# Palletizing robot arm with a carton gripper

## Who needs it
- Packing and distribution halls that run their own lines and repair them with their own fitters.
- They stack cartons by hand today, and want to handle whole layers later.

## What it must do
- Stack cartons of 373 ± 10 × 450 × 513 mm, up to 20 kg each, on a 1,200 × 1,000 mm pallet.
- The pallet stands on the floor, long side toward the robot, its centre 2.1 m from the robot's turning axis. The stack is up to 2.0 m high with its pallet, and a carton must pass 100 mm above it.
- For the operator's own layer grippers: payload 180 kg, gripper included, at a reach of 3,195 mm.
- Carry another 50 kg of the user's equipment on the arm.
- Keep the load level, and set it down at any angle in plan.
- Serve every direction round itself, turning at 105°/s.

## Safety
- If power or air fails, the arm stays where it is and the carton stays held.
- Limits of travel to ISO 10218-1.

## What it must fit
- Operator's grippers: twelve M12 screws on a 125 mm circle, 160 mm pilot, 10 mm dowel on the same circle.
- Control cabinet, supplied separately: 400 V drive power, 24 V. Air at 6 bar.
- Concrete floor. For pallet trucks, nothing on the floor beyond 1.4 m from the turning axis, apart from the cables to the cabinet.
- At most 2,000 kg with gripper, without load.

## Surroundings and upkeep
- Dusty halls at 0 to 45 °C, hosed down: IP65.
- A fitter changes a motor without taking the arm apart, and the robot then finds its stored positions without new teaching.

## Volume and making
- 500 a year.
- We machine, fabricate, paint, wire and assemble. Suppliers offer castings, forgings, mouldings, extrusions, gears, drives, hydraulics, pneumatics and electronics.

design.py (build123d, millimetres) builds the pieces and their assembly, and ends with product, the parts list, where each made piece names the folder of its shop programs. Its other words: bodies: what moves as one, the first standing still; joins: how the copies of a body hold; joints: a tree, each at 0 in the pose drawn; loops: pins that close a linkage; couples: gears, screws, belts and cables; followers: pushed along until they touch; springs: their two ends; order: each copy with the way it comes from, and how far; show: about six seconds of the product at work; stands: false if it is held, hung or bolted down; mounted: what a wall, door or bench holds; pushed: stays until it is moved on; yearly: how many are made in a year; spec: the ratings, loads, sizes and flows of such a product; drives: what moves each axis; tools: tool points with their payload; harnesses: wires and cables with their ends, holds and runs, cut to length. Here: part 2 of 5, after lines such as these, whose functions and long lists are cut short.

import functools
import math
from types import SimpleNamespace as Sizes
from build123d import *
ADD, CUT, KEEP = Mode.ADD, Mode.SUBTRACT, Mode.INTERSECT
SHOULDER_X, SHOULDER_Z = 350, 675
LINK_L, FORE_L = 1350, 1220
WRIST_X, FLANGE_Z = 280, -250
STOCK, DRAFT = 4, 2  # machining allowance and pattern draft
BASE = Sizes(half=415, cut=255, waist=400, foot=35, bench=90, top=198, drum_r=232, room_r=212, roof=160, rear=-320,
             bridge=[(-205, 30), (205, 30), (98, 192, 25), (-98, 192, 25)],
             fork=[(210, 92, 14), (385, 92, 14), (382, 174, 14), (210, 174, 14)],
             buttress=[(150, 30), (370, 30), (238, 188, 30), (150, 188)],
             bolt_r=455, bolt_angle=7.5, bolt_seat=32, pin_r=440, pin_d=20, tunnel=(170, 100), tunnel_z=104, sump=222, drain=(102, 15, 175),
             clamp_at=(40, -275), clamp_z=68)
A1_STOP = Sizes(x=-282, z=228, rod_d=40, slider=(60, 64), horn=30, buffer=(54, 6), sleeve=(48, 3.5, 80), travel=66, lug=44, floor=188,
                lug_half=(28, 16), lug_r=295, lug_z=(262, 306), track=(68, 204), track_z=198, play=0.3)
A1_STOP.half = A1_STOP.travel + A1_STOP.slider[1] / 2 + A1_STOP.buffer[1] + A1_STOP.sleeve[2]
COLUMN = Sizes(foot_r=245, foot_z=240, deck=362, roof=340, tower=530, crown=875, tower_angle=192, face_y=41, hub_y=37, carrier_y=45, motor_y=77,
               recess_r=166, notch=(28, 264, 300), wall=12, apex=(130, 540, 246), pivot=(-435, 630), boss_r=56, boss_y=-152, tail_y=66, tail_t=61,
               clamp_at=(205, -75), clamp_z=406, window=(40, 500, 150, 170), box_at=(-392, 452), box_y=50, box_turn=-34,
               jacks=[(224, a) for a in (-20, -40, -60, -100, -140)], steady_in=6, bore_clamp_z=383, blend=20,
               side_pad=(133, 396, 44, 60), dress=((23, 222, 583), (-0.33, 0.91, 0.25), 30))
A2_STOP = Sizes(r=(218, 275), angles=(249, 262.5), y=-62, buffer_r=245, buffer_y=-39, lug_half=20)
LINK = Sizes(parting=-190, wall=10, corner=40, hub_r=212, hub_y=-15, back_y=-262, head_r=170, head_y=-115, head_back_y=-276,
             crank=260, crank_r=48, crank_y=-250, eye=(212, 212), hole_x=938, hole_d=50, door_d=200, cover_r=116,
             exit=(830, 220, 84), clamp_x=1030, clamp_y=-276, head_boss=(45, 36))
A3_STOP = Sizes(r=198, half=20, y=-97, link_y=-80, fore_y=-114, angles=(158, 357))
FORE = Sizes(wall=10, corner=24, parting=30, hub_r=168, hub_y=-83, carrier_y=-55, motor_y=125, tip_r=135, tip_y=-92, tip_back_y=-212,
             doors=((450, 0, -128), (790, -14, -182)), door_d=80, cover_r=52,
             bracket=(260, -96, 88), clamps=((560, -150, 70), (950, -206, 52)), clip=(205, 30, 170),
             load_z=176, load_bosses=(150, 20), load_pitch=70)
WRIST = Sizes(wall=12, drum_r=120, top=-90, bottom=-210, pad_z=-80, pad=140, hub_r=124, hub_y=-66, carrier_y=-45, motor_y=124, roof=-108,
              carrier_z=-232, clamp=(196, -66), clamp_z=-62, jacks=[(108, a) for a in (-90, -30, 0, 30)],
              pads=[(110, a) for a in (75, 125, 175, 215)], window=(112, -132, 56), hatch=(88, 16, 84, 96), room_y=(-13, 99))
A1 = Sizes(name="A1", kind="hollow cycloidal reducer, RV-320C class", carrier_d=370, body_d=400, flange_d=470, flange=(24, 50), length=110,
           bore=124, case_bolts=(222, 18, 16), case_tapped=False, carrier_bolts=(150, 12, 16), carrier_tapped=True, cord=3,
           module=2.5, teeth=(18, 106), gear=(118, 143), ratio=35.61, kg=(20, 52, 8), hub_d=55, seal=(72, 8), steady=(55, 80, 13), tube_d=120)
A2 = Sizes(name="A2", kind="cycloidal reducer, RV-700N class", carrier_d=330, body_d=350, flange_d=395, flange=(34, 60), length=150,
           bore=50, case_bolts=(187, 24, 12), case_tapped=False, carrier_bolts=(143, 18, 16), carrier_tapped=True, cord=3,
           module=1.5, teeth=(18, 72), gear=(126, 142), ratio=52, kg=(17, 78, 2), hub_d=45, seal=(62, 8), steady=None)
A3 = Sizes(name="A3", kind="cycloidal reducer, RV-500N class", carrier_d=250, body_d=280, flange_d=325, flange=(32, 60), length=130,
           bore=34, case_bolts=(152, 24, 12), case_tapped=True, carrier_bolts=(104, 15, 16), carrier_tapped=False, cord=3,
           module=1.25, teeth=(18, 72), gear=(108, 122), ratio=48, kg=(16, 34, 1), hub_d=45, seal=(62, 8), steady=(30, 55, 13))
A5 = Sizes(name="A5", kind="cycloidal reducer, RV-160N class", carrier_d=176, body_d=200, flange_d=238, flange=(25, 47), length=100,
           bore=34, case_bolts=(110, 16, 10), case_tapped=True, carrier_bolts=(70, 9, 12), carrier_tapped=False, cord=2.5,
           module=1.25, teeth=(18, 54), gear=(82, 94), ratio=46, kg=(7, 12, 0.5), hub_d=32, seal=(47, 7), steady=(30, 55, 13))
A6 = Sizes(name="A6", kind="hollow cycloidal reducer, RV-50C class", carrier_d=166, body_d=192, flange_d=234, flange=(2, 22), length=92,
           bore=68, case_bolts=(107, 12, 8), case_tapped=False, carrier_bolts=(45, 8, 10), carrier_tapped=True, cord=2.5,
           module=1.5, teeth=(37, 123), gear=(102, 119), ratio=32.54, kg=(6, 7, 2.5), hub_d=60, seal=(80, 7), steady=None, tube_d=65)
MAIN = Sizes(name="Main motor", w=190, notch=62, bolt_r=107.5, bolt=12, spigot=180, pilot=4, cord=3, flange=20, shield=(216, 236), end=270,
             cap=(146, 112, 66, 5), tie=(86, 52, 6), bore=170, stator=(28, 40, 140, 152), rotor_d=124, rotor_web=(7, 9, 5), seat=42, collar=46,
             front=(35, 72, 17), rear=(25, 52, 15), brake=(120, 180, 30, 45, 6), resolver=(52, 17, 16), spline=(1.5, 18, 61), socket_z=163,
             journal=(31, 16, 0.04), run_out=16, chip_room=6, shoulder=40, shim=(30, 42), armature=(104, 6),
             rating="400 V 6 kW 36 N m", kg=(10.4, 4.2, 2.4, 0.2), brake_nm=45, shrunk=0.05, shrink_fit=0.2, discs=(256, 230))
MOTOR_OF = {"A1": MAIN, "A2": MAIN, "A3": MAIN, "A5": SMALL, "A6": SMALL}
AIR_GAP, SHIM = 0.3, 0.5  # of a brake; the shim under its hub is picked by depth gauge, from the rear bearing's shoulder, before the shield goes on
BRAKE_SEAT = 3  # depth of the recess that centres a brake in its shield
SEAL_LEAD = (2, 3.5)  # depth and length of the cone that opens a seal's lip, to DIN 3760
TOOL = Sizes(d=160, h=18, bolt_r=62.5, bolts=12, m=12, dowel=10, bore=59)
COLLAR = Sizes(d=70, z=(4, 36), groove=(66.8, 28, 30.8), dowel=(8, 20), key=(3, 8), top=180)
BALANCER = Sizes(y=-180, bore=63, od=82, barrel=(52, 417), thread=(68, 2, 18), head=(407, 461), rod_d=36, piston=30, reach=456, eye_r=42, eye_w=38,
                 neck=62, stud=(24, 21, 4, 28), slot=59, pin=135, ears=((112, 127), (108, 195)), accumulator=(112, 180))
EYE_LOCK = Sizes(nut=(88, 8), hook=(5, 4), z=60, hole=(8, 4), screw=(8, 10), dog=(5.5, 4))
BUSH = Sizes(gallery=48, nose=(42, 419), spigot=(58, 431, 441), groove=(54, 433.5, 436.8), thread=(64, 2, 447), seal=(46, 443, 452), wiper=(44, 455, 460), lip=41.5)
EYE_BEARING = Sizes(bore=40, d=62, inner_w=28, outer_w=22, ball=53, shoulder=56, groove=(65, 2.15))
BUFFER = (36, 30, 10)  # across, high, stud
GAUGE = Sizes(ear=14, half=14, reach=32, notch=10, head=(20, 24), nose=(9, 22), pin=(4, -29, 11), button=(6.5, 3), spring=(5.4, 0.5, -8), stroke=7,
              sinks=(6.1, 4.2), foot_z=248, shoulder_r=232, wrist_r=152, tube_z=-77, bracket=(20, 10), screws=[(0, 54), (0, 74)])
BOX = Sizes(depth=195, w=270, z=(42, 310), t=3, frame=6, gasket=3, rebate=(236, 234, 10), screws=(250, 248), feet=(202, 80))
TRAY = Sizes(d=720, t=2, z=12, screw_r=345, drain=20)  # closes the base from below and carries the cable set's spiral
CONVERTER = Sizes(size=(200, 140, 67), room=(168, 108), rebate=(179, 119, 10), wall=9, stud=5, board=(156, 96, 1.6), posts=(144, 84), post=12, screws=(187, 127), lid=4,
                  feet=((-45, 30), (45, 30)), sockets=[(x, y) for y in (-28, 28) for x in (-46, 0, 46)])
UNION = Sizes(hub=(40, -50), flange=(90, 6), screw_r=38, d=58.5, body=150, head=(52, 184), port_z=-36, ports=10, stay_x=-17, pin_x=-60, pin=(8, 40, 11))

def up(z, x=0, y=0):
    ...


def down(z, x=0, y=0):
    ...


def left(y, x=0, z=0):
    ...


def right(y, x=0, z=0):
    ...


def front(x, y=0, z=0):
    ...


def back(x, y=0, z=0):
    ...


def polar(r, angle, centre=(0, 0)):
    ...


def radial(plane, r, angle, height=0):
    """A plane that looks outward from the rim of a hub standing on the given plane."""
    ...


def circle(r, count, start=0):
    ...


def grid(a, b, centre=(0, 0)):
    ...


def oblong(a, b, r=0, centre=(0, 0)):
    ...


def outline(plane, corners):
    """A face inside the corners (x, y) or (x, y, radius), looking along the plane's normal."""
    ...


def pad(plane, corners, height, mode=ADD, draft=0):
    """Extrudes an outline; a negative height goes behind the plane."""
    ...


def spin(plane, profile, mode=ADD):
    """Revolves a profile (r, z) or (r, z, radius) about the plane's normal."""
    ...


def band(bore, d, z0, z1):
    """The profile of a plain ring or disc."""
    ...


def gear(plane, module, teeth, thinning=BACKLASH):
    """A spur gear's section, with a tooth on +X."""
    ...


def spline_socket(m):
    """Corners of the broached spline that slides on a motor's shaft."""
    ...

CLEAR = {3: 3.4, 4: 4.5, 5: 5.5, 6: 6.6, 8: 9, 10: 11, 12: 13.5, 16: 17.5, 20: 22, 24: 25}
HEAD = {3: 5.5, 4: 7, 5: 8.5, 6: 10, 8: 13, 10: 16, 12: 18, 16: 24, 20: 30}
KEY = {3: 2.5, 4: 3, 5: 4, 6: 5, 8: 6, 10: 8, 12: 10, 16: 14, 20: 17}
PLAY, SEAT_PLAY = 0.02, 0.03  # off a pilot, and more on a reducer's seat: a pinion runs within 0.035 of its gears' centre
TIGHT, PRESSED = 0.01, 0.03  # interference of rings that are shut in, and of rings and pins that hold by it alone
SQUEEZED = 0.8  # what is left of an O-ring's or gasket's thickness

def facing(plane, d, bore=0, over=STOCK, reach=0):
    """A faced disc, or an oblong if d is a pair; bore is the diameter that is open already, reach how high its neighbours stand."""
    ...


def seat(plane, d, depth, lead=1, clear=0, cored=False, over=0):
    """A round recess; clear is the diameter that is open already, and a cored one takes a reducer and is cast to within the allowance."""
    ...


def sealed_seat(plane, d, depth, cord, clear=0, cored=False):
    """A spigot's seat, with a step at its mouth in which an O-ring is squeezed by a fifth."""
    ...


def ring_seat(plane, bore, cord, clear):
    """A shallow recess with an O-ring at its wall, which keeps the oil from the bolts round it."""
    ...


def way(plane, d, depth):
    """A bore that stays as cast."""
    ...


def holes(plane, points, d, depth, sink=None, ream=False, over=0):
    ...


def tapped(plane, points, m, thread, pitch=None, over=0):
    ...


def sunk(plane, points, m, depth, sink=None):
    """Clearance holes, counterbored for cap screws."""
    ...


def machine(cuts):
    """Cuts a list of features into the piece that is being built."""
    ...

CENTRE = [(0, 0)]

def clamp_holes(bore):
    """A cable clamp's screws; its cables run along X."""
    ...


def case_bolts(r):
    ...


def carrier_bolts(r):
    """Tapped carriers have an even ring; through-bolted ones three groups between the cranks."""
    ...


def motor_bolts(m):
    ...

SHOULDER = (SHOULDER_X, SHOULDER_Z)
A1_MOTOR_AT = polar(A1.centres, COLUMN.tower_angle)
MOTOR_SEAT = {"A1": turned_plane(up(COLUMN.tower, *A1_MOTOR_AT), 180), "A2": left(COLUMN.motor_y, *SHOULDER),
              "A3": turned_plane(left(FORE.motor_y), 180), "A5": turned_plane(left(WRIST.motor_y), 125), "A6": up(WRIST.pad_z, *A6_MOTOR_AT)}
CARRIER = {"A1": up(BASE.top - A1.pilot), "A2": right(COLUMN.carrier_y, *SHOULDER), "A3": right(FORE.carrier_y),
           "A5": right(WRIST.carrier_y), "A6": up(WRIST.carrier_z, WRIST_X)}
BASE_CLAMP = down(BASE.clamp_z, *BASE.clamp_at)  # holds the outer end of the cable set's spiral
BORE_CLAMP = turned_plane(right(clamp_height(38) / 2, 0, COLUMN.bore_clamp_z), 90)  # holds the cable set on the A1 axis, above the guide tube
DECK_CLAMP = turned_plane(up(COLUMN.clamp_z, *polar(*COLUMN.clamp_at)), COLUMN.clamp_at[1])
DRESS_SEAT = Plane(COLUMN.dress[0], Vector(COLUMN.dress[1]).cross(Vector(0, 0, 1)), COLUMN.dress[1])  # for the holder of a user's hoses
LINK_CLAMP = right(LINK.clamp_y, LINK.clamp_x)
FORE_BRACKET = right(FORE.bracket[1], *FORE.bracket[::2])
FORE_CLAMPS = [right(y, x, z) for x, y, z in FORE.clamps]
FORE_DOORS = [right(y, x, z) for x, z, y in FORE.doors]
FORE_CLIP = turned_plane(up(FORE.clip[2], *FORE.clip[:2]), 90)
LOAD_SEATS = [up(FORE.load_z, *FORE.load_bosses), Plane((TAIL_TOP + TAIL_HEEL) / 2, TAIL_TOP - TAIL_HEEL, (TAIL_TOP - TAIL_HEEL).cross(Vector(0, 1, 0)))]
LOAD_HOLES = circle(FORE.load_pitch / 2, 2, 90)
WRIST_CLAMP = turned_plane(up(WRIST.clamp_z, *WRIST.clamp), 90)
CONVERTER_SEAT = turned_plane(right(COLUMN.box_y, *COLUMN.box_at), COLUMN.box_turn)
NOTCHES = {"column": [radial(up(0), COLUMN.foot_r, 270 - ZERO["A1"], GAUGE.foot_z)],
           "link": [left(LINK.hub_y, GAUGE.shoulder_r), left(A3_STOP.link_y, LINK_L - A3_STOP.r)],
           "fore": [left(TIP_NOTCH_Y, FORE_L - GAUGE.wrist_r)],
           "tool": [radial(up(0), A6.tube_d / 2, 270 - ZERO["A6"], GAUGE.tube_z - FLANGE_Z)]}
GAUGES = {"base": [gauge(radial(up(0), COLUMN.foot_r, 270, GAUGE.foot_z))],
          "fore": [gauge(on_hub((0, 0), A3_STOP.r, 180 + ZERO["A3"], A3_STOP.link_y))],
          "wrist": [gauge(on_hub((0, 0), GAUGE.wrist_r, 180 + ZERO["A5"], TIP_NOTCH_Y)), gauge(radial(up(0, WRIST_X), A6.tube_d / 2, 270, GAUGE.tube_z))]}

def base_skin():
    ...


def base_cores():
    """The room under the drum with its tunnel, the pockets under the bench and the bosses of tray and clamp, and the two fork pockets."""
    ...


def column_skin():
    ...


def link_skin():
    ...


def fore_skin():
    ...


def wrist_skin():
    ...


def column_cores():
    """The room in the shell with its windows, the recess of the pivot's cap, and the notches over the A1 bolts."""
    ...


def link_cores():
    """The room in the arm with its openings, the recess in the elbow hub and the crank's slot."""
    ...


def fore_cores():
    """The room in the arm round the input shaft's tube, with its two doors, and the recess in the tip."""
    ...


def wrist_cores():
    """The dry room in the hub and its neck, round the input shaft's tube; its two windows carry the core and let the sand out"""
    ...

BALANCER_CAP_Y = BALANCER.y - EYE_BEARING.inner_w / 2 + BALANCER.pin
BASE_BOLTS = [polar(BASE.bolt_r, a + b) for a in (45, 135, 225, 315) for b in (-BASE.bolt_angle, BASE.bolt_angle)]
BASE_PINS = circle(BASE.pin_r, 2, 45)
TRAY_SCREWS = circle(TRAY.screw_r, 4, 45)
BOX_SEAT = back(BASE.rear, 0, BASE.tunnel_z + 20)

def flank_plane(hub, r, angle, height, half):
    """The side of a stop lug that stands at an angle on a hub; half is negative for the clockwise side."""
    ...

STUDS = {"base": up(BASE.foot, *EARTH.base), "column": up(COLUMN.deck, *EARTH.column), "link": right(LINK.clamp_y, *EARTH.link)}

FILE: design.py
BUFFERS = {"link": [flank_plane(right(0), A2_STOP.buffer_r, 270, -A2_STOP.buffer_y, -A2_STOP.lug_half - 1),
                    flank_plane(right(0), A2_STOP.buffer_r, 90, -A2_STOP.buffer_y, 46)],
           "fore": [flank_plane(right(0), A3_STOP.r, angle, -A3_STOP.y, way * A3_STOP.half) for angle, way in zip(A3_STOP.angles, (1, -1))]}
DRAIN = radial(up(0), BASE.drum_r + 1, *BASE.drain[1:])
PLUGS = {"base": [(DRAIN, 14)],
         "column": [(up(COLUMN.deck, 140, -70), 26), (radial(up(0), COLUMN.foot_r - 6, 240, 322), 42)],
         "link": [(radial(right(0), LINK.hub_r - 3, a, 110), 39) for a in (140, 230)] + [(right(-214, LINK_L + x), 20) for x in (-90, 90)],
         "fore": [(right(-168, FORE_L + x), 18) for x in (-55, 55)],
         "wrist": [(up(WRIST.top, WRIST_X + 72, -20), 22), (radial(up(0, WRIST_X), WRIST.drum_r - 1, -60, -126), 26)]}


def fitting_cuts(casting):
    return [*(holes(plane, CENTRE, GAUGE.notch, 0.3, over=2) for plane in NOTCHES.get(casting, [])),
            *(tapped(plane, CENTRE, 8, 13, over=1) for name, plane in STUDS.items() if name == casting),
            *(tapped(plane, CENTRE, BUFFER[2], 12, over=1) for plane in BUFFERS.get(casting, [])),
            *(tapped(plane, CENTRE, 16, wall, 1.5, over=2) for plane, wall in PLUGS[casting]),
            *(tapped(plane, CENTRE, 12, GAUGE.ear + 3.5, over=1) for plane in GAUGES.get(casting, []))]


def motor_seat_cuts(r, through, face_d):
    """A motor's spigot, O-ring and bolts, the lip seal under it and the way for its pinion."""
    m, plane = MOTOR_OF[r.name], MOTOR_SEAT[r.name]
    floor = plane.offset(-m.pilot - 1)
    return [facing(plane, face_d, reach=100 * (r in (A1, A2))), *sealed_seat(plane, m.spigot, m.pilot + 1, m.cord), seat(floor, r.seal[0], r.seal[1] + 1, 0.5),
            way(floor.offset(-r.seal[1] - 1), r.hub_d + 5, through - m.pilot - r.seal[1] - 2), tapped(plane, motor_bolts(m), m.bolt, 2 * m.bolt - 1)]


def clamp_cuts(plane, bore, over=STOCK):
    return [facing(plane, (38, bore + 42), over=over), tapped(plane, clamp_holes(bore), 6, 15)]


def steady_seat(r):
    """The seat of the bearing that steadies a long pinion, shut in by the carrier, and the way to it."""
    plane, (bore, od, wide) = CARRIER[r.name], r.steady
    return [seat(plane, od - TIGHT, wide + 1, 0.5), way(plane.offset(-wide - 1), 50 if r is A3 else 46, 90)]


def jack_cuts(x, bottom, top, places, relief):
    """Holes by which a casting is screwed down for milling; they are then tapped for screws that push its reducer out."""
    under = [polar(r, -a) for r, a in places]
    return [holes(down(bottom, x), under, relief, 8, over=STOCK + 1), holes(down(bottom + 8, x), under, 8.5, top - bottom - 7),
            tapped(up(top, x), [polar(*p) for p in places], 10, 20)]


COLUMN_JACKS, WRIST_JACKS = jack_cuts(0, COLUMN.foot_z, COLUMN.deck, COLUMN.jacks, 17.5), jack_cuts(WRIST_X, WRIST.bottom, WRIST.top, WRIST.jacks, 15.5)
# Tooling holes through the wrist's hub, by which it is screwed down for milling
WRIST_PADS = [holes(plane, [polar(r, turn * a) for r, a in WRIST.pads], 8.5, 100, over=STOCK + 1) for plane, turn in ((right(WRIST.hub_y), 1), (left(WRIST.motor_y), -1))]


def base_cuts():
    b, s, m = BASE, A1_STOP, A1.carrier_bolts[2]
    return [facing(down(0), 1010, 720), facing(down(b.roof), 360, 100), *sealed_seat(down(b.roof), A1.tube_d, 34, A1.cord, 100),
            holes(down(b.roof), carrier_bolts(A1), CLEAR[m], 44), tapped(down(b.roof), circle(TUBE_BOLT_R, 4, 45), 6, 14),
            holes(down(0), [(x, -y) for x, y in BASE_PINS], b.pin_d, b.foot + 4, ream=True),
            facing(up(b.top), 400, 350), seat(up(b.top), A1.carrier_d, A1.pilot, 1, 100, True), ring_seat(CARRIER["A1"], b.sump, A1.cord, 110),
            *(seat(up(b.bolt_seat + 4, *p), 50, 4, 0) for p in BASE_BOLTS), holes(up(b.bolt_seat), BASE_BOLTS, CLEAR[24], b.bolt_seat + 1),
            tapped(BOX_SEAT, grid(*BOX.feet), 8, 16), tapped(down(TRAY.z), TRAY_SCREWS, 6, 13, over=1), *fitting_cuts("base"),
            facing(up(s.track_z, s.x), (s.track[0] + 6, s.track[1] + 6)), clamp_cuts(BASE_CLAMP, 38)[1],
            holes(left(s.half + s.lug, s.x, s.z), CENTRE, s.rod_d, s.lug + 4, ream=True),
            holes(right(-s.half - s.lug, s.x, s.z), CENTRE, s.rod_d, s.lug + 4, ream=True),
            # The A1 oil drains from the sump through a gallery in the roof to a plug in the front recess.
            holes(DRAIN, CENTRE, 12, b.drum_r + 6 - b.drain[0], over=2), holes(CARRIER["A1"].offset(-SQUEEZED * A1.cord), [polar(*b.drain[:2])], 10, 12)]


def column_cuts():
    c, hub, roof = COLUMN, right(COLUMN.hub_y, *SHOULDER), down(COLUMN.roof, *A1_MOTOR_AT)
    steady = c.steady_in + A1.steady[2]
    return [facing(down(c.foot_z), 500, 380), *sealed_seat(down(c.foot_z), A1.body_d, c.roof - c.foot_z, A1.cord, cored=True),
            tapped(down(c.foot_z), case_bolts(A1), A1.case_bolts[2], 29), seat(down(c.roof), *TUBE_SEALS["A1"], clear=A1.tube_d),
            way(down(c.roof + TUBE_SEALS["A1"][1]), A1.tube_d + 6, 18), seat(roof, A1.steady[1] - PRESSED, steady, 0.5, A1.steady[1] - 12),
            way(roof.offset(-steady), A1.steady[1] - 8, 106 - steady), *COLUMN_JACKS,
            *motor_seat_cuts(A1, 96, (202, 202)), *clamp_cuts(DECK_CLAMP, 30), clamp_cuts(BORE_CLAMP, 38)[1],
            tapped(DRESS_SEAT, circle(c.dress[2] / 2, 2), 8, 22, over=2),
            tapped(up(c.crown, SHOULDER_X), GAUGE.screws, 6, 13, over=1),
            facing(hub, 410, 310), seat(hub, A2.carrier_d, A2.pilot, cored=True), ring_seat(CARRIER["A2"], A2.seal[0], A2.cord, A2.bore - 4),
            holes(CARRIER["A2"], carrier_bolts(A2), CLEAR[A2.carrier_bolts[2]], 38), *motor_seat_cuts(A2, 34, 2 * c.recess_r - 18),
            facing(right(c.boss_y, *c.pivot), 84), holes(right(c.boss_y, *c.pivot), CENTRE, EYE_BEARING.bore, BALANCER_CAP_Y - c.boss_y + 2, ream=True),
            *(facing(CONVERTER_SEAT.shift_origin(CONVERTER_SEAT.from_local_coords(p)), 40) for p in CONVERTER.feet),
            tapped(CONVERTER_SEAT, CONVERTER.feet, 8, 16), *fitting_cuts("column")]


def link_cuts():
    k, hub, head = LINK, left(LINK.hub_y), left(LINK.head_y, LINK_L)
    return [facing(hub, 430, 330), *sealed_seat(hub, A2.body_d, 110, A2.cord, cored=True),
            tapped(hub, case_bolts(A2), A2.case_bolts[2], 24), facing(head, 346, 260), *sealed_seat(head, A3.body_d, 84, A3.cord, cored=True),
            facing(right(k.head_back_y, LINK_L), 346, 250), sunk(right(k.head_back_y, LINK_L), case_bolts(A3), A3.case_bolts[2], 162, 31),
            facing(right(k.back_y), 270, 180), tapped(right(k.back_y), circle(k.cover_r, 6), 6, 12),
            facing(right(k.crank_y, 0, k.crank), 84), facing(left(k.crank_y + BALANCER.pin, 0, k.crank), 50, reach=104),
            holes(right(k.crank_y, 0, k.crank), CENTRE, EYE_BEARING.bore, BALANCER.pin + 2, ream=True),
            *clamp_cuts(LINK_CLAMP, 30), facing(STUDS["link"], 40), holes(right(k.parting - 14, *k.eye), CENTRE, 24, 29), *fitting_cuts("link")]


def fore_cuts():
    f, hub, tip = FORE, right(FORE.hub_y), left(FORE.tip_y, FORE_L)
    shroud = f.carrier_y - f.hub_y - A3.pilot
    pads = ((FORE_BRACKET, 38), *((c, 25) for c in FORE_CLAMPS))
    return [facing(hub, 340, 260), way(hub, A3.body_d + 8, shroud),
            seat(hub.offset(-shroud), A3.carrier_d, A3.pilot, cored=True),
            tapped(CARRIER["A3"], carrier_bolts(A3), A3.carrier_bolts[2], 27), *steady_seat(A3), *motor_seat_cuts(A3, 90, 280),
            facing(tip, 274, 180), *sealed_seat(tip, A5.body_d, 62, A5.cord, cored=True),
            facing(right(f.tip_back_y, FORE_L), 274, 170), sunk(right(f.tip_back_y, FORE_L), case_bolts(A5), A5.case_bolts[2], 121, 16),
            *(cut for door in FORE_DOORS for cut in (facing(door, 132, 60), tapped(door, circle(f.cover_r, 4, 45), 6, 12))),
            *(cut for plane, bore in pads for cut in clamp_cuts(plane, bore)), clamp_cuts(FORE_CLIP, 18)[1],
            *(tapped(plane, LOAD_HOLES, 8, 13, over=1) for plane in LOAD_SEATS), *fitting_cuts("fore")]


def wrist_cuts():
    w, hub, drum = WRIST, right(WRIST.hub_y), down(WRIST.bottom, WRIST_X)
    shroud = w.carrier_y - w.hub_y - A5.pilot
    return [way(hub, A5.body_d + 8, shroud),
            seat(hub.offset(-shroud), A5.carrier_d, A5.pilot, cored=True),
            tapped(CARRIER["A5"], carrier_bolts(A5), A5.carrier_bolts[2], 21), *steady_seat(A5), *motor_seat_cuts(A5, 70, 184),
            facing(drum, 240, 170), *sealed_seat(drum, A6.body_d, w.roof - w.bottom, A6.cord, cored=True), tapped(drum, case_bolts(A6), A6.case_bolts[2], 17),
            *motor_seat_cuts(A6, 55, (w.pad + 2, w.pad + 2)), seat(up(w.top, WRIST_X), *TUBE_SEALS["A6"], 0.5, A6.tube_d),
            way(up(w.top - TUBE_SEALS["A6"][1], WRIST_X), A6.tube_d + 5, 12),
            holes(up(w.top, WRIST_X + UNION.pin_x), CENTRE, UNION.pin[0], UNION.pin[2] + 1, ream=True, over=6),
            *WRIST_JACKS, *WRIST_PADS, *clamp_cuts(WRIST_CLAMP, 25, 10), *fitting_cuts("wrist")]


TUBE_BOLT_R = 76
TUBE_SEALS = {"A1": (150, 12), "A6": (85, 8)}  # outside, width


def casting(skin, cores, cuts):
    with BuildPart() as p:
        add(skin)
        for core in cores:
            add(core, mode=CUT)
        machine(cuts)
    return p.part


def make_base():
    return casting(base_skin(), base_cores(), base_cuts())


def make_column():
    return casting(column_skin(), column_cores(), column_cuts())


def make_link_arm():
    return casting(link_skin(), link_cores(), link_cuts())


def make_forearm():
    return casting(fore_skin(), fore_cores(), fore_cuts())


def make_wrist_frame():
    return casting(wrist_skin(), wrist_cores(), wrist_cuts())


# ================================================================ turned and flat pieces
def stepped(z, *steps, inside=(), edge=0.5, leads=None):
    """A turned blank that starts at z: (diameter, z at which it ends) outside, and the same inside.
    leads gives the cones over which seals slide on: (1 outside or -1 inside, z of the edge): (depth, length)."""
    chain = lambda rows: [(d, z0, z1) for (d, z1), z0 in zip(rows, (z, *(row[1] for row in rows)))]
    return Sizes(outside=chain(steps), inside=chain(inside or [(0, steps[-1][1])]), edge=edge, leads=leads or {})


def contour(steps, edge, way, leads=()):
    """Points (r, z) along steps, outside (way 1) or inside (-1), with the edges broken that a tool reaches."""
    size = [way * d for d, _, _ in steps]
    groove = lambda k: 0 < k < len(size) - 1 and size[k] < min(size[k - 1], size[k + 1])
    free = lambda k, j: edge and size[k] and (j in (-1, len(size)) or size[k] - size[j] > 2.5 * edge and not groove(j))
    points = []
    for k, (d, z0, z1) in enumerate(steps):
        for z, inward in ((z0, 1), (z1, -1)):
            deep, long = leads[way, z] if (way, z) in leads else (edge, edge)
            points += [(d / 2 - way * deep, z), (d / 2, z + inward * long)][::inward] if free(k, k - inward) else [(d / 2, z)]
    return [p for p, before in zip(points, [None, *points]) if p != before]


def lathe(blank, mode=ADD):
    spin(Plane.XY, contour(blank.outside, blank.edge, 1, blank.leads) + contour(blank.inside, blank.edge, -1, blank.leads)[::-1], mode)


def turned(blank, cuts=()):
    with BuildPart() as p:
        lathe(blank)
        if cuts:
            machine(cuts)
    return p.part


def ring(bore, d, z0, z1, edge=0):
    return turned(stepped(z0, (d, z1), inside=[(bore, z1)], edge=edge))


def flat(corners, t, rounds=(), windows=(), cuts=()):
    """A cut blank: its outline (or diameter), round holes (diameter, places), windows, and what is drilled afterwards."""
    return Sizes(corners=corners, t=t, rounds=rounds, windows=windows, cuts=cuts)


def blank_face(blank):
    with BuildSketch(mode=Mode.PRIVATE) as s:
        add(outline(Plane.XY, blank.corners)) if isinstance(blank.corners, list) else Circle(blank.corners / 2)
        for d, places in blank.rounds:
            with Locations(*places):
                Circle(d / 2, mode=CUT)
        for window in blank.windows:
            add(outline(Plane.XY, window), mode=CUT)
    return s.sketch.face()


def plate(blank):
    with BuildPart() as p:
        extrude(blank_face(blank), blank.t)
        if blank.cuts:
            machine(blank.cuts)
    return p.part


def hexagon(across):
    return circle(across / math.sqrt(3), 6)


def cuboid(x, y, z, r=0, mode=ADD):
    pad(up(z[0]), [(x[0], y[0], r), (x[1], y[0], r), (x[1], y[1], r), (x[0], y[1], r)], z[1] - z[0], mode)


# ================================================================ standard parts
def make_screw(m, length):
    with BuildPart() as p:
        spin(Plane.XY, [(0, -length), (m / 2 - 0.4, -length), (m / 2, 0.4 - length), (m / 2, 0), (HEAD[m] / 2, 0), (HEAD[m] / 2, 0.9 * m),
                        (HEAD[m] / 2 - 0.09 * m, m), (0, m)])
        pad(up(m), hexagon(KEY[m]), -0.55 * m, CUT)
    return p.part


def make_bolt(m, length):
    with BuildPart() as p:
        lathe(stepped(-length, (m, 0), edge=0))
        pad(up(0), hexagon(1.5 * m), 0.625 * m)
    return p.part


def make_set_screw(m, length):
    with BuildPart() as p:
        spin(Plane.XY, [(0, -length), (m / 2 - 0.6, -length), (m / 2, 0.6 - length), (m / 2, 0), (0, 0)])
        pad(up(0), hexagon(m / 2), -0.4 * length, CUT)
    return p.part


def make_o_ring(bore, cord):
    with BuildPart() as p:
        Torus((bore + cord) / 2, cord / 2)
    return p.part


def make_lip_seal(bore, d, wide):
    """Its lip looks toward z = 0, the oil's side."""
    with BuildPart() as p:
        r = bore / 2 - 0.3
        spin(Plane.XY, [(r, 0.5), (r + 2.5, 0.5), (r + 2.5, wide - 2), (d / 2 - 2, wide - 2), (d / 2 - 2, 0), (d / 2, 0), (d / 2, wide), (r + 1, wide), (r, 2.5)])
    return p.part


def raceway(bore, d, wide, play=0):
    # The balls or rollers are one rib of the outer ring, which runs in the inner ring's groove
    land = bore + 0.32 * (d - bore) + 2 * play
    return [(land, 0.4 * wide + play), (land - 1.2, 0.6 * wide - play), (land, wide)]


def make_inner_ring(bore, d, wide):
    return turned(stepped(0, *raceway(bore, d, wide), inside=[(bore, wide)], edge=0))


def make_outer_ring(bore, d, wide):
    return turned(stepped(0, (d, wide), inside=raceway(bore, d, wide, 0.05), edge=0))


def make_buffer():
    d, high, stud = BUFFER
    with BuildPart() as p:
        spin(Plane.XY, [(0, -10), (stud / 2, -10), (stud / 2, 1), (d / 2, 1), (d / 2 - 3, high, 5), (0, high)])
    return p.part


def gauge_blank():
    g = GAUGE
    return stepped(-g.nose[1], (g.nose[0], -g.ear), (12, -4), (g.nose[0], 0), g.head,
                   inside=[(g.pin[0], g.spring[2]), (g.spring[0] + 0.2, g.pin[2] - g.stroke), (6.8, g.head[1])])


GAUGE_CUTS = [tapped(up(GAUGE.head[1]), CENTRE, 8, 10)]


def make_gauge_cartridge():
    with BuildPart() as p:
        spin(Plane.XY, contour(gauge_blank().outside, 0.5, 1) + contour(gauge_blank().inside, 0, -1)[::-1])
        machine(GAUGE_CUTS)
    return p.part


# The shoulder's cartridge stands in a bracket on the column's crown, over the reducer's flange.
EAR = (LINK.hub_y + GAUGE.reach, SHOULDER_Z + GAUGE.shoulder_r - COLUMN.crown)
TOE = GAUGE.screws[-1][1] + 10
GAUGE_BRACKET = flat([(EAR[0] - GAUGE.ear, 0, 2), (TOE, 0, 2), (TOE, GAUGE.bracket[1], 2), (EAR[0], GAUGE.bracket[1], 5), (EAR[0], EAR[1] + 12, 2),
                      (EAR[0] - GAUGE.ear, EAR[1] + 12, 2)], GAUGE.bracket[0],
                     cuts=[tapped(front(*EAR, GAUGE.bracket[0] / 2), CENTRE, 12, GAUGE.ear + 3.5),
                           holes(left(GAUGE.bracket[1], 0, GAUGE.bracket[0] / 2), [p[::-1] for p in GAUGE.screws], CLEAR[6], GAUGE.bracket[1] + 1)])


def make_gauge_bracket():
    return plate(GAUGE_BRACKET)


def gauge_pin_blank():
    (d, tip, neck), (button, high), clip = GAUGE.pin, GAUGE.button, -GAUGE.nose[1]
    return stepped(tip, (d - 0.04, clip - 0.65), (3.2, clip), (d - 0.04, neck), (button, neck + high), edge=0.3, leads={(1, tip): (1.7, 1.7)})


def make_gauge_pin():
    return turned(gauge_pin_blank())


def make_gauge_spring():
    d, wire, z = GAUGE.spring
    return ring(d - 2 * wire, d, 0, GAUGE.pin[2] - z)


def make_gauge_clip():
    with BuildPart() as p:
        spin(Plane.XY, band(3.2, 7, 0, 0.6))
        cuboid((0, 4), (-1.35, 1.35), (0, 0.6), mode=CUT)
    return p.part


def make_gauge_cap():
    return turned(stepped(-8, (8, 0), (GAUGE.head[0], 6)))


# ================================================================ servomotors
SPIGOT = 5  # length of the pilots in the housing
LEDGE = 4  # the housing's bore is this much narrower before the stator, which stops there
POLES = 8
FLOAT = 0.5  # the front bearing's room to slide; the rear one is clamped between shield and brake


def housing_outline(m):
    """Square, with the corners cut away over the flange's screws."""
    h, n = m.w / 2, m.notch
    return [(*tuple(Vector(x, y).rotate(Axis.Z, a))[:2], r) for a in range(0, 360, 90) for x, y, r in ((h, n, 3), (n, n, 8.5), (n, h, 3))]


def ties(m, flip=1):
    return [(v.X, flip * v.Y) for v in (Vector(*m.tie[:2]).rotate(Axis.Z, a) for a in range(0, 360, 90))]


def cap_outline(m):
    return [(*p, 6) for p in circle(m.cap[0] / 2 / math.cos(math.pi / 8), 8, 22.5)]


def power_seat(m):
    return Plane((-m.w / 2, 0, m.socket_z), (0, 0, -1), (-1, 0, 0))


def signal_seat(m):
    return Plane((-m.cap[0] / 2, 0, m.shield[1] + 13), (0, 0, -1), (-1, 0, 0))


def flange_outline(m):
    return oblong(m.w, m.w, round(m.w / 10))


def flange_cuts(m):
    return [holes(down(0), motor_bolts(m), CLEAR[m.bolt], m.flange + 1), sunk(down(0), ties(m, -1), m.tie[2], m.flange + 1, m.flange - 8)]


def flange_blank(m):
    top = m.flange + SPIGOT
    return stepped(-m.pilot, (m.spigot - PLAY, 0), (m.discs[0], m.flange), (m.bore - LEDGE - PLAY, top),
                   inside=[(m.front[1] - 9, top - m.front[2] - FLOAT), (m.front[1] + TIGHT, top)])


def make_motor_flange(m):
    with BuildPart() as p:
        lathe(flange_blank(m))
        pad(up(-m.pilot), flange_outline(m), m.end, KEEP)
        machine(flange_cuts(m))
    return p.part


def housing_cuts(m):
    return [tapped(down(m.flange), ties(m, -1), m.tie[2], 14), tapped(up(m.shield[0]), ties(m), m.tie[2], 14), tapped(power_seat(m), CENTRE, 20, 20, 1.5)]


def housing_blank(m):
    return stepped(m.flange, (m.w, m.shield[0]), inside=[(m.bore - LEDGE, m.stator[1]), (m.bore, m.shield[0])])


def make_motor_housing(m):
    with BuildPart() as p:
        pad(up(m.flange), housing_outline(m), m.shield[0] - m.flange)
        spin(Plane.XY, [(0, m.flange), *contour(housing_blank(m).inside, 0.5, -1), (0, m.shield[0])], CUT)
        machine(housing_cuts(m))
    return p.part


SENSOR_ANGLE = 247.5


def resolver_screws(m):
    return circle(m.resolver[0] / 2 + 3.5, 3, 60)


def sensor_way(m, inward=0):
    """Where the temperature sensor's leads pass the brake and the shield."""
    return polar(m.brake[0] / 2 + 3.5 - inward, SENSOR_ANGLE)


def shield_cuts(m):
    outside, thick = up(m.shield[1]), m.shield[1] - m.shield[0]
    return [sunk(outside, ties(m), m.tie[2], thick + 1, thick - 8), holes(outside, circle(m.brake[3], 3), CLEAR[m.brake[4]], thick + SPIGOT + 0.2),
            tapped(outside, circle(m.cap[2], 4, 45), m.cap[3], 9), tapped(outside, resolver_screws(m), 3, 7),
            holes(outside, [sensor_way(m)], 4, thick + SPIGOT + BRAKE_SEAT + 0.2)]


def shield_blank(m):
    z0, z1 = m.shield
    return stepped(z0 - SPIGOT - BRAKE_SEAT, (m.bore - PLAY, z0), (m.discs[1], z1),
                   inside=[(m.brake[0] + 0.04, z0 - SPIGOT), (m.rear[1] - TIGHT, z0 - SPIGOT + m.rear[2]), (m.rear[1] - 7, z1 - SPIGOT), (m.resolver[0] + 0.04, z1)])


def make_motor_shield(m):
    with BuildPart() as p:
        lathe(shield_blank(m))
        pad(up(0), housing_outline(m), m.end, KEEP)
        machine(shield_cuts(m))
    return p.part


def cap_cuts(m):
    high = m.end - m.shield[1]
    return [seat(down(m.shield[1]), m.cap[1], high - 4, 0), seat(down(m.shield[1], *sensor_way(m, 6.5)), 18, 16, 0),
            sunk(up(m.end), circle(m.cap[2], 4, 45), m.cap[3], high + 0.2, high - 13), tapped(up(m.end), CENTRE, 16, 8, 1.5),
            tapped(signal_seat(m), CENTRE, SIGNAL_SOCKET[0], 21, 1.5)]


def make_motor_cap(m):
    with BuildPart() as p:
        pad(up(m.shield[1]), cap_outline(m), m.end - m.shield[1])
        chamfer(p.edges().group_by(Axis.Z)[-1], CAP_EDGE)
        machine(cap_cuts(m))
    return p.part


CAP_EDGE = 1.5

def make_cap_plug():
    """It closes the hole over the shaft's end."""
    with BuildPart() as p:
        spin(Plane.XY, [(0, -6), (8, -6), (8, 0), (12, 0), (12, 7, 4), (0, 7)])
        pad(up(7), hexagon(8), -5, CUT)
    return p.part


def hub_z(m):
    """Where the brake's hub starts."""
    return m.brake[1] - AIR_GAP - m.armature[1]


def shaft_blank(m):
    module, teeth, reach = m.spline
    (d, long, tight), top = m.journal, -m.pilot - 1
    return stepped(-reach, (module * (teeth + 2), top - long - m.run_out), (int(module * (teeth - 2.5)), top - long), (d + tight, top),
                   (m.front[0] + TIGHT, m.flange + SPIGOT), (m.collar, m.stator[1]), (m.seat + m.shrunk, m.stator[2]), (m.shoulder, hub_z(m) - SHIM),
                   (m.brake[2] + m.shrunk, m.shield[0] - SPIGOT), (m.rear[0] + TIGHT, m.shield[1] - SPIGOT),
                   (m.resolver[1] + 2 * TIGHT, m.shield[1] - SPIGOT + m.resolver[2] + 1))


def hobbed(module, teeth, z0, z1):
    """Cuts the gaps between the teeth."""
    with BuildSketch(up(z0), mode=Mode.PRIVATE) as gaps:
        Circle(module * (teeth / 2 + 2))
        add(gear(Plane.XY, module, teeth), mode=CUT)
    extrude(gaps.sketch, z1 - z0, mode=CUT)


def make_motor_shaft(m):
    with BuildPart() as p:
        lathe(shaft_blank(m))
        hobbed(*m.spline[:2], *shaft_blank(m).outside[0][1:])
    return p.part


def make_stator(m):
    """It drops into the housing heated to 150 C, and still grips when both run 80 K warm."""
    z0, z1, z2, z3 = m.stator
    return turned(stepped(z0, (m.bore - 8, z1), (m.bore + m.shrink_fit, z2), (m.bore - 8, z3), inside=[(m.rotor_d + 6, z1), (m.rotor_d + 1.6, z2), (m.rotor_d + 6, z3)]))


def make_rotor(m):
    """A hub, a rim that carries the magnets, and a spoke to each pole."""
    (hub, rim, spoke), (z0, z1) = m.rotor_web, m.stator[1:3]
    with BuildPart() as p:
        add(ring(m.seat, m.rotor_d, z0, z1, 0.5))
        with BuildSketch(up(z0)) as windows:
            Circle(m.rotor_d / 2 - rim)
            Circle(m.seat / 2 + hub, mode=CUT)
            with PolarLocations(m.rotor_d / 4, POLES):
                Rectangle(m.rotor_d / 2, spoke, mode=CUT)
            fillet(windows.vertices(), spoke / 2)
        extrude(amount=z1 - z0, mode=CUT)
    return p.part


def brake_cuts(m):
    return [tapped(up(m.shield[0] - SPIGOT), circle(m.brake[3], 3), m.brake[4], 13)]


def make_brake(m):
    z1 = m.shield[0] - SPIGOT
    return turned(stepped(m.brake[1], (m.brake[0], z1), inside=[(m.rear[1] - 5, z1)]), brake_cuts(m))


def make_brake_hub(m):
    # The armature and the flat spring that carries it are drawn as the hub's flange
    z1 = m.shield[0] - SPIGOT - 3
    return turned(stepped(hub_z(m), (m.armature[0], m.brake[1] - AIR_GAP), (m.rear[1] - 6, z1), inside=[(m.brake[2], z1)]))


def make_brake_shim(m):
    return ring(*m.shim, 0, SHIM)


RESOLVER_RIM = 2


def make_resolver_stator(m):
    """Its slots let it be turned to the commutation angle before it is clamped."""
    (d, _, long), z = m.resolver, m.shield[1]
    with BuildPart() as p:
        lathe(stepped(z - SPIGOT + 0.2, (d, z), (d + 13, z + RESOLVER_RIM), (d, z - SPIGOT + long), inside=[(0.6 * d, z - SPIGOT + long)], edge=0))
        with BuildSketch(up(z)):
            for angle in (60, 180, 300):
                SlotArc(Edge.make_three_point_arc(*(polar(d / 2 + 3.5, angle + a) for a in (-15, 0, 15))), CLEAR[3])
        extrude(amount=RESOLVER_RIM, mode=CUT)
    return p.part


def make_resolver_rotor(m):
    return ring(m.resolver[1], m.resolver[0] * 0.6 - 0.6, m.shield[1] - SPIGOT, m.shield[1] - SPIGOT + m.resolver[2])


POWER_SOCKET, SIGNAL_SOCKET = (20, 23, 19, 34, 17), (16, 17, 14, 26, 17)  # thread, snout, its height and its reach, depth of the cups or headers


def make_angled_socket(screw, snout, high, reach, tail):
    with BuildPart() as p:
        spin(Plane.XY, [(0, -tail), (screw / 2 - 1.2, -tail), (screw / 2 - 1.2, -12), (screw / 2, -12), (screw / 2, 0),
                        (snout / 2 + 3, 0), (snout / 2 + 3, high + snout / 2 + 2, 5), (0, high + snout / 2 + 2)])
        spin(front(0, 0, high), band(0, snout, 0, reach))
    return p.part


# ================================================================ reducers, pinions, cable tubes and tool flange
def case_cuts(r):
    plane, m, thick = up(r.flange[1]), r.case_bolts[2], r.flange[1] - r.flange[0]
    if r is A6:
        return [sunk(down(r.flange[0]), case_bolts(r), m, thick)]
    return [tapped(plane, case_bolts(r), m, thick) if r.case_tapped else holes(plane, case_bolts(r), CLEAR[m], thick)]


def race(r, grow):
    """Where carrier and case meet: the two angular-contact bearings, with the ring of pins between them."""
    d = r.carrier_d + grow
    return [(d - 2, r.length * 0.3), (d - 12, r.length * 0.58), (d + 4, r.length)]


def make_reducer_case(r):
    start = [] if r is A6 else [(r.body_d, r.flange[0])]
    z0 = r.flange[0] if r is A6 else r.pilot + 3
    inside = race(r, 0.2)
    if not r.hollow:
        inside[-1:] = [(inside[-1][0], r.gear[1] + 1.5), (2 * r.centres + r.module * (r.teeth[1] - 6) if r is A2 else r.carrier_d - 8, r.length)]
    return turned(stepped(z0, *start, (r.flange_d, r.flange[1]), (r.body_d - PLAY, r.length), inside=inside, edge=1), case_cuts(r))


def crank_places(r):
    return circle(r.centres, 3)


def carrier_cuts(r):
    m, top = r.carrier_bolts[2], r.gear[0] - 2
    cranks = [] if r.hollow else [seat(up(top, *p), CRANK_D + 0.1, 60, 0) for p in crank_places(r)]
    dowel = [holes(down(0), CARRIER_DOWEL, COLLAR.dowel[0] + PLAY, COLLAR.dowel[1] / 2 + 2)] * (r is A6)
    return cranks + dowel + [tapped(down(0), carrier_bolts(r), m, 2 * m) if r.carrier_tapped else sunk(up(top), carrier_bolts(r), m, top, top - carrier_grip(r))]


def carrier_grip(r):
    return 80 - 1.5 * r.carrier_bolts[2]


CARRIER_DOWEL = [polar(A6.carrier_bolts[0], 22.5)]
RING_Z = 3.5  # the O-ring on a carrier's spigot
CRANK_D, SLEEVE = 28, (20, 40)  # a crankshaft's journal; a centre gear's sleeve over the bore, and its length


def make_reducer_carrier(r):
    top, rows = r.length if r.hollow else r.gear[0] - 2, race(r, 0)
    d, sleeve = r.carrier_d - PLAY, r.bore + SLEEVE[0] + 0.1
    spigot = [(d, 1.5)] if r is A6 else [(d, RING_Z - 0.6 * r.cord), (r.carrier_d - 1.6 * r.cord, RING_Z + 0.6 * r.cord), (d, r.pilot + 2)]
    inside = [(r.bore, top - SLEEVE[1]), (sleeve + 16, top - SLEEVE[1] + 14.1), (sleeve, top)] if r.hollow else [(r.bore, top)]
    register, leads = ([(COLLAR.d + 0.04, COLLAR.z[1] - TOOL.h + 0.3)], {(-1, 0): (0.8, 2)}) if r is A6 else ([], None)
    return turned(stepped(0, *spigot, *rows[:2], (rows[2][0], top), inside=register + inside, leads=leads), carrier_cuts(r))


def make_reducer_gear(r):
    """A crankshaft with its spur gear, or the centre gear of a hollow reducer."""
    with BuildPart() as p:
        extrude(gear(up(r.gear[0]), r.module, r.teeth[1]), r.gear[1] - r.gear[0])
        if r.hollow:
            z = r.length - SLEEVE[1]
            lathe(stepped(z + 0.1, (r.bore + SLEEVE[0] + 16, z + 14), (r.bore + SLEEVE[0], r.gear[0] + 1)))
            spin(Plane.XY, band(0, r.bore, 0, r.gear[1]), CUT)
        else:
            spin(Plane.XY, band(0, CRANK_D, r.gear[0] - 61.9, r.gear[0]))
    return p.part


def under_motor(r, z):
    """A height in the reducer, measured from its motor's flange."""
    return round(MOTOR_SEAT[r.name].to_local_coords(CARRIER[r.name].from_local_coords((0, 0, z))).Z, 3)


def steady_z(r):
    """Where the steady bearing starts, from the motor's flange."""
    return COLUMN.roof + COLUMN.steady_in - COLUMN.tower if r is A1 else under_motor(r, 0) + 1


def pinion_blank(r):
    m = MOTOR_OF[r.name]
    (module, teeth, reach), top = m.spline, -m.pilot - 1
    low, high = sorted(under_motor(r, z) for z in r.gear)
    neck, floor, relief = int(r.module * (r.teeth[0] - 2.5)), -reach - m.chip_room, module * (teeth + 2) + 1
    if r is A6:
        shank = [(neck, high - 1 + MAIN.run_out)]
    elif r is A1:
        shank = [(neck, steady_z(r) - SEAL_LEAD[1])]
    else:
        shank = [(neck, steady_z(r) - 2), (r.steady[0] - TIGHT, floor - 12)] if r.steady else [(neck, floor - 12)]
    lead = (min(SEAL_LEAD[0], round(r.hub_d - shank[-1][0]) / 2 - 0.1), SEAL_LEAD[1])
    return stepped(low - 1, (r.module * (r.teeth[0] + 2), high + 1), *shank, (r.hub_d - TIGHT * (r is A1), top), leads={(1, shank[-1][1]): lead},
                   inside=[(0, floor - 2), (module * (teeth - 2) - 1, floor), (relief, -reach),
                           (module * (teeth - 2), top - m.journal[1] - m.run_out), (m.journal[0], top)])


def make_pinion(r):
    m, blank = MOTOR_OF[r.name], pinion_blank(r)
    with BuildPart() as p:
        lathe(blank)
        hobbed(r.module, r.teeth[0], *blank.outside[0][1:])
        pad(up(0), spline_socket(m), -m.spline[2] - 1, CUT)
    return p.part


def guide_tube_blank():
    top = COLUMN.deck + 2
    return stepped(BASE.roof - 8, (2 * TUBE_BOLT_R + 18, BASE.roof), (A1.tube_d - PLAY, top), inside=[(A1.tube_d - 10, top)], edge=1.5, leads={(1, top): SEAL_LEAD})


GUIDE_TUBE_CUTS = [holes(down(BASE.roof - 8), circle(TUBE_BOLT_R, 4, 45), CLEAR[6], 8)]


def make_guide_tube():
    return turned(guide_tube_blank(), GUIDE_TUBE_CUTS)


def wrist_tube_blank():
    c, (root, *groove) = COLLAR, COLLAR.groove
    return stepped(c.z[0], (c.d + PRESSED, groove[0]), (root, groove[1]), (c.d + PRESSED, c.z[1]), (A6.tube_d - PLAY, c.top), inside=[(TOOL.bore, c.top)],
                   leads={(1, c.top): (1.5, 3.5)})


TUBE_KEY = [((COLLAR.d + TOOL.bore) / 4, 0)]
WRIST_TUBE_CUTS = [holes(down(COLLAR.z[0]), TUBE_KEY, COLLAR.key[0], COLLAR.key[1] / 2 + 1.5, ream=True), holes(NOTCHES["tool"][0], CENTRE, 3, 5, over=1)]


def make_wrist_tube():
    return turned(wrist_tube_blank(), WRIST_TUBE_CUTS)


TOOL_BLANK = stepped(0, (TOOL.d - PLAY, TOOL.h), inside=[(TOOL.bore, COLLAR.z[0]), (COLLAR.d, TOOL.h)])
TOOL_BOLTS, TOOL_DOWEL = circle(TOOL.bolt_r, TOOL.bolts, 15), [(TOOL.bolt_r, 0)]
TOOL_CUTS = [tapped(down(0), TOOL_BOLTS, TOOL.m, TOOL.h + 4), sunk(down(0), carrier_bolts(A6), 10, TOOL.h + 2, 11),
             holes(down(0), TOOL_DOWEL, TOOL.dowel, TOOL.h + 2, ream=True), holes(down(0), CARRIER_DOWEL, COLLAR.dowel[0], TOOL.h + 2, ream=True),
             holes(down(0), TUBE_KEY, COLLAR.key[0], COLLAR.z[0] + 2, ream=True)]


def make_tool_flange():
    return turned(TOOL_BLANK, TOOL_CUTS)


# ================================================================ counterbalance
def eye_cuts():
    e, face = EYE_BEARING, front(BALANCER.eye_w / 2)
    return [seat(face, e.shoulder, BALANCER.eye_w, 0), seat(face, e.d - PRESSED, (BALANCER.eye_w + e.outer_w) / 2, 0.5, e.shoulder)]


def eye_blank(rod):
    """The ball end lies toward +Z."""
    b = BALANCER
    if rod:
        return stepped(-b.neck, (2 * b.eye_r, b.eye_r), edge=1)
    return stepped(-b.barrel[0] - b.thread[2] + 2, (b.thread[0], -b.eye_r), (b.thread[0] - 4, 4 - b.eye_r), (2 * b.eye_r, b.eye_r), edge=1)


def eye_flat(rod):
    """How far the flats reach behind the pin."""
    return BALANCER.neck + 12 if rod else BALANCER.eye_r


ROD_EYE_NECK = [(26, -100), (26, -50), (BALANCER.eye_r, -18)]
ROD_EYE_CUTS = [tapped(down(-BALANCER.neck), CENTRE, BALANCER.stud[0], BALANCER.stud[3] + 7, 2)]
CYLINDER_EYE_CUTS = [holes(back(-BALANCER.thread[0] / 2, 0, -EYE_LOCK.z), CENTRE, *EYE_LOCK.hole, over=1)]


def make_eye(rod):
    b, half, (groove, wide) = BALANCER, BALANCER.eye_w / 2, EYE_BEARING.groove
    with BuildPart() as p:
        lathe(eye_blank(rod))
        spin(Plane.XY, [(0, -100), *(ROD_EYE_NECK if rod else [(b.eye_r, -100)]), (b.eye_r, b.eye_r, b.eye_r - 2), (0, b.eye_r)], KEEP)
        for x in ((half, 60), (-60, -half)):
            cuboid(x, (-60, 60), (-eye_flat(rod), 60), mode=CUT)
        machine(eye_cuts() + (ROD_EYE_CUTS if rod else CYLINDER_EYE_CUTS))
        spin(front(EYE_BEARING.outer_w / 2), band(0, groove, 0, wide), CUT)
    return p.part


def make_eye_ball():
    e = EYE_BEARING
    with BuildPart() as p:
        Sphere(e.ball / 2)
        spin(Plane.XY, band(e.bore, e.d, -e.inner_w / 2, e.inner_w / 2), KEEP)
    return p.part


def make_eye_race():
    e = EYE_BEARING
    with BuildPart() as p:
        lathe(stepped(-e.outer_w / 2, (e.d, e.outer_w / 2)))
        Sphere(e.ball / 2 + 0.04, mode=CUT)
    return p.part


def make_eye_circlip():
    with BuildPart() as p:
        spin(Plane.XY, band(54, EYE_BEARING.groove[0], 0, 2))
        cuboid((20, 40), (-6, 6), (0, 2), mode=CUT)
    return p.part


def barrel_blank():
    """From the rear: the thread, its relief with the vent, the seal's lead-in, the honed bore, and the hone's run-out under the weld."""
    b, (z0, z1), (m, pitch, long) = BALANCER, BALANCER.barrel, BALANCER.thread
    return stepped(z0, (b.od, z1), inside=[(m, z0 + long), (m - pitch, z0 + long + 8), (b.bore, z1 - 6), (b.bore + 0.6, z1)],
                   leads={(-1, z0 + long + 8): ((m - pitch - b.bore) / 2, 5), (-1, z1 - 6): (0.3, 2)}, edge=0.1)


# The room behind the piston breathes through a sintered filter; the oil goes in through a coupling in the head.
VENT = tapped(radial(up(BALANCER.barrel[0]), BALANCER.od / 2, 270, BALANCER.thread[2] + 4), CENTRE, 5, 11, over=1)
FILLER = up(BALANCER.head[1], *polar(80, BALANCER.ears[0][1]))


LOCK_SEAT = tapped(back(-BALANCER.od / 2, 0, EYE_LOCK.z), CENTRE, EYE_LOCK.screw[0], 11, over=1)
LOCK_NUT_BLANK = stepped(0, EYE_LOCK.nut, inside=[(BALANCER.thread[0], EYE_LOCK.nut[1])], leads=dict.fromkeys([(1, 0), (-1, 0), (-1, EYE_LOCK.nut[1])], (0, 0)))
LOCK_NUT_CUTS = [holes(radial(up(EYE_LOCK.nut[1] / 2), EYE_LOCK.nut[0] / 2, angle), CENTRE, *EYE_LOCK.hook, over=1) for angle in range(0, 360, 90)]


def make_balancer_barrel():
    return turned(barrel_blank(), [VENT, LOCK_SEAT])


def make_eye_lock_nut():
    return turned(LOCK_NUT_BLANK, LOCK_NUT_CUTS)


def make_dog_screw():
    (m, length), (d, long) = EYE_LOCK.screw, EYE_LOCK.dog
    with BuildPart() as p:
        lathe(stepped(-length, (d, long - length), (m, 0), edge=0.4))
        pad(up(0), hexagon(m / 2), -3, CUT)
    return p.part


def make_nipple(m, length, across, high):
    with BuildPart() as p:
        lathe(stepped(-length, (m, 0), (across - 1, high), edge=0))
        pad(up(0), hexagon(across), high / 3)
    return p.part


def head_outline():
    ears = [(*polar(26, a + way * 90, polar(r + 26, a)), 8) for r, a in BALANCER.ears for way in (-1, 1)]
    return [(50, -52, 36), (50, 38, 36), *ears]


def port_plane(k):
    r, angle = BALANCER.ears[k]
    return radial(up(BALANCER.head[0]), r + 26, angle, 18)


def head_blank():
    """From the rear: the barrel's socket, the gallery that the oil ports enter, the gland's seat with its lead-in, and the thread."""
    b, (d, z0, z1), (m, pitch, z2) = BALANCER, BUSH.spigot, BUSH.thread
    return stepped(b.head[0], (b.od, b.head[1]), inside=[(b.od + 0.2, b.barrel[1]), (BUSH.gallery, z0), (d, z1), (m - pitch, z2 - 1), (m, b.head[1])],
                   leads={(-1, z1): (1, 3), (-1, b.head[1]): (0, 0)})


def head_cuts():
    b = BALANCER
    return [tapped(down(b.head[0]), [polar(r, -a) for r, a in b.ears], 22, 16, 1.5),
            holes(FILLER, CENTRE, 6, 36), tapped(FILLER, CENTRE, 12, 13, 1.5),
            *(cut for k in (0, 1) for cut in (holes(port_plane(k), CENTRE, 9, b.ears[k][0] + 6, over=1), tapped(port_plane(k), CENTRE, 12, 13, 1.5, 1)))]


def make_balancer_head():
    with BuildPart() as p:
        pad(up(BALANCER.head[0]), head_outline(), BALANCER.head[1] - BALANCER.head[0])
        blank = head_blank()
        spin(Plane.XY, [(0, BALANCER.head[0]), *contour(blank.inside, blank.edge, -1, blank.leads), (0, BALANCER.head[1])], CUT)
        machine(head_cuts())
    return p.part


def bush_blank():
    g, bore, spigot, top = BUSH, BALANCER.rod_d + 0.12, BUSH.spigot[0] - 0.04, BALANCER.head[1]
    return stepped(g.nose[1], (g.nose[0], g.spigot[1]), (spigot, g.groove[1]), g.groove[::2], (spigot, g.thread[2]), (g.thread[0], top),
                   inside=[(bore, g.seal[1]), g.seal[::2], (bore, g.wiper[1]), g.wiper[::2], (g.lip, top)])


BUSH_CUTS = [holes(up(BALANCER.head[1]), circle(26.5, 2), 5, 5)]  # for a pin spanner


def make_rod_bush():
    return turned(bush_blank(), BUSH_CUTS)


def make_rod_wiper():
    r, (d, z0, z1) = BALANCER.rod_d / 2, BUSH.wiper
    with BuildPart() as p:
        spin(Plane.XY, [(r + 0.6, z0), (d / 2, z0), (d / 2, z1), (r + 2.4, z1), (r + 0.4, z1 + 1.8), (r - 0.3, z1 + 1.8), (r + 0.6, z1 - 1)])
    return p.part


def rod_blank():
    b, z, (m, root, neck, long) = BALANCER, BALANCER.piston - BALANCER.reach, BALANCER.stud
    return stepped(z - long, (m, z - neck), (root, z), (b.rod_d, -b.neck), (root, neck - b.neck), (m, long - b.neck), edge=1, leads={(1, -b.neck): (1.5, 4)})


def make_piston_rod():
    return turned(rod_blank())


def piston_blank():
    """Its recess squeezes an O-ring onto the rod's neck, which keeps the oil from the thread."""
    b, z, (m, _, neck, _) = BALANCER, -BALANCER.reach, BALANCER.stud
    return stepped(z, (b.bore - 0.08, z + 15), (b.bore - 8, z + 21), (b.bore - 0.08, z + b.piston), inside=[(m - 2, z + b.piston - neck), (m + 1, z + b.piston)])


# A pin spanner in the two holes tightens piston and rod eye against each other, through the open barrel.
PISTON_CUTS = [tapped(down(-BALANCER.reach), CENTRE, BALANCER.stud[0], BALANCER.piston, 2), holes(down(-BALANCER.reach), circle(21, 2), 8, 8)]


def make_piston():
    return turned(piston_blank(), PISTON_CUTS)


PIN_BLANK = stepped(-8, (48, 0), (EYE_BEARING.bore + PRESSED, BALANCER.pin), edge=1)
PIN_CUTS = [tapped(up(BALANCER.pin), CENTRE, 12, 22)]
PIN_CAP_BLANK = stepped(0, (48, 8), inside=[(CLEAR[12], 8)])
SPACER = 14
SPACER_BLANK = stepped(0, (48, SPACER), inside=[(EYE_BEARING.bore, SPACER)])


def make_balancer_pin():
    return turned(PIN_BLANK, PIN_CUTS)


def make_pin_cap():
    return turned(PIN_CAP_BLANK)


def make_pin_spacer():
    return turned(SPACER_BLANK)


def make_accumulator():
    d, length = BALANCER.accumulator
    with BuildPart() as p:
        spin(Plane.XY, [(4, -12), (11, -12), (11, 0), (17, 0), (17, 18), (d / 2, 18, d / 2 - 18), (d / 2, length - 12, d / 2 - 12), (11, length - 12),
                        (11, length), (0, length), (0, length - 18), (d / 2 - 5, length - 18, d / 2 - 16), (d / 2 - 5, 24, d / 2 - 22), (4, 24)])
    return p.part


def make_pressure_gauge():
    return turned(stepped(-10, (12, 0), (17, 12), (50, 36)))


def make_bursting_disc():
    with BuildPart() as p:
        lathe(stepped(-10, (12, 0), edge=0))
        pad(up(0), hexagon(19), 14)
    return p.part


# ================================================================ A1 stop, covers, clamps and boxes
STOP_ROD = stepped(-A1_STOP.half - A1_STOP.lug + 3, (A1_STOP.rod_d + 0.05, A1_STOP.half + A1_STOP.lug - 3), edge=1)
SLIDER_CUTS = [holes(front(A1_STOP.slider[1] / 2), CENTRE, A1_STOP.rod_d + 0.2, A1_STOP.slider[1] + 1, ream=True)]


def slider_outline():
    """A long foot on the rod and the track, which run along X, under the horn that the column's lug meets."""
    s, (high, long) = A1_STOP, A1_STOP.slider
    side = [(long / 2, s.track_z + s.play - s.z, 2), (long / 2, high / 2 - 2, 2), (s.horn / 2, high / 2 - 2, 8.5), (s.horn / 2, s.lug_z[1] - 10 - s.z, 4)]
    return side + [(-x, y, r) for x, y, r in side[::-1]]


def make_stop_rod():
    return turned(STOP_ROD)


def make_stop_slider():
    with BuildPart() as p:
        pad(up(-A1_STOP.slider[0] / 2), slider_outline(), A1_STOP.slider[0])
        machine(SLIDER_CUTS)
    return p.part


def make_stop_sleeve():
    d, wall, long = A1_STOP.sleeve
    return ring(d - 2 * wall, d, 0, long)


GROMMET_D = 64
LINK_COVER = flat(2 * LINK.cover_r + 20, 3, [(CLEAR[6], circle(LINK.cover_r, 6)), (GROMMET_D, CENTRE)])
FORE_COVER = flat(2 * FORE.cover_r + 18, 3, [(CLEAR[6], circle(FORE.cover_r, 4, 45))])
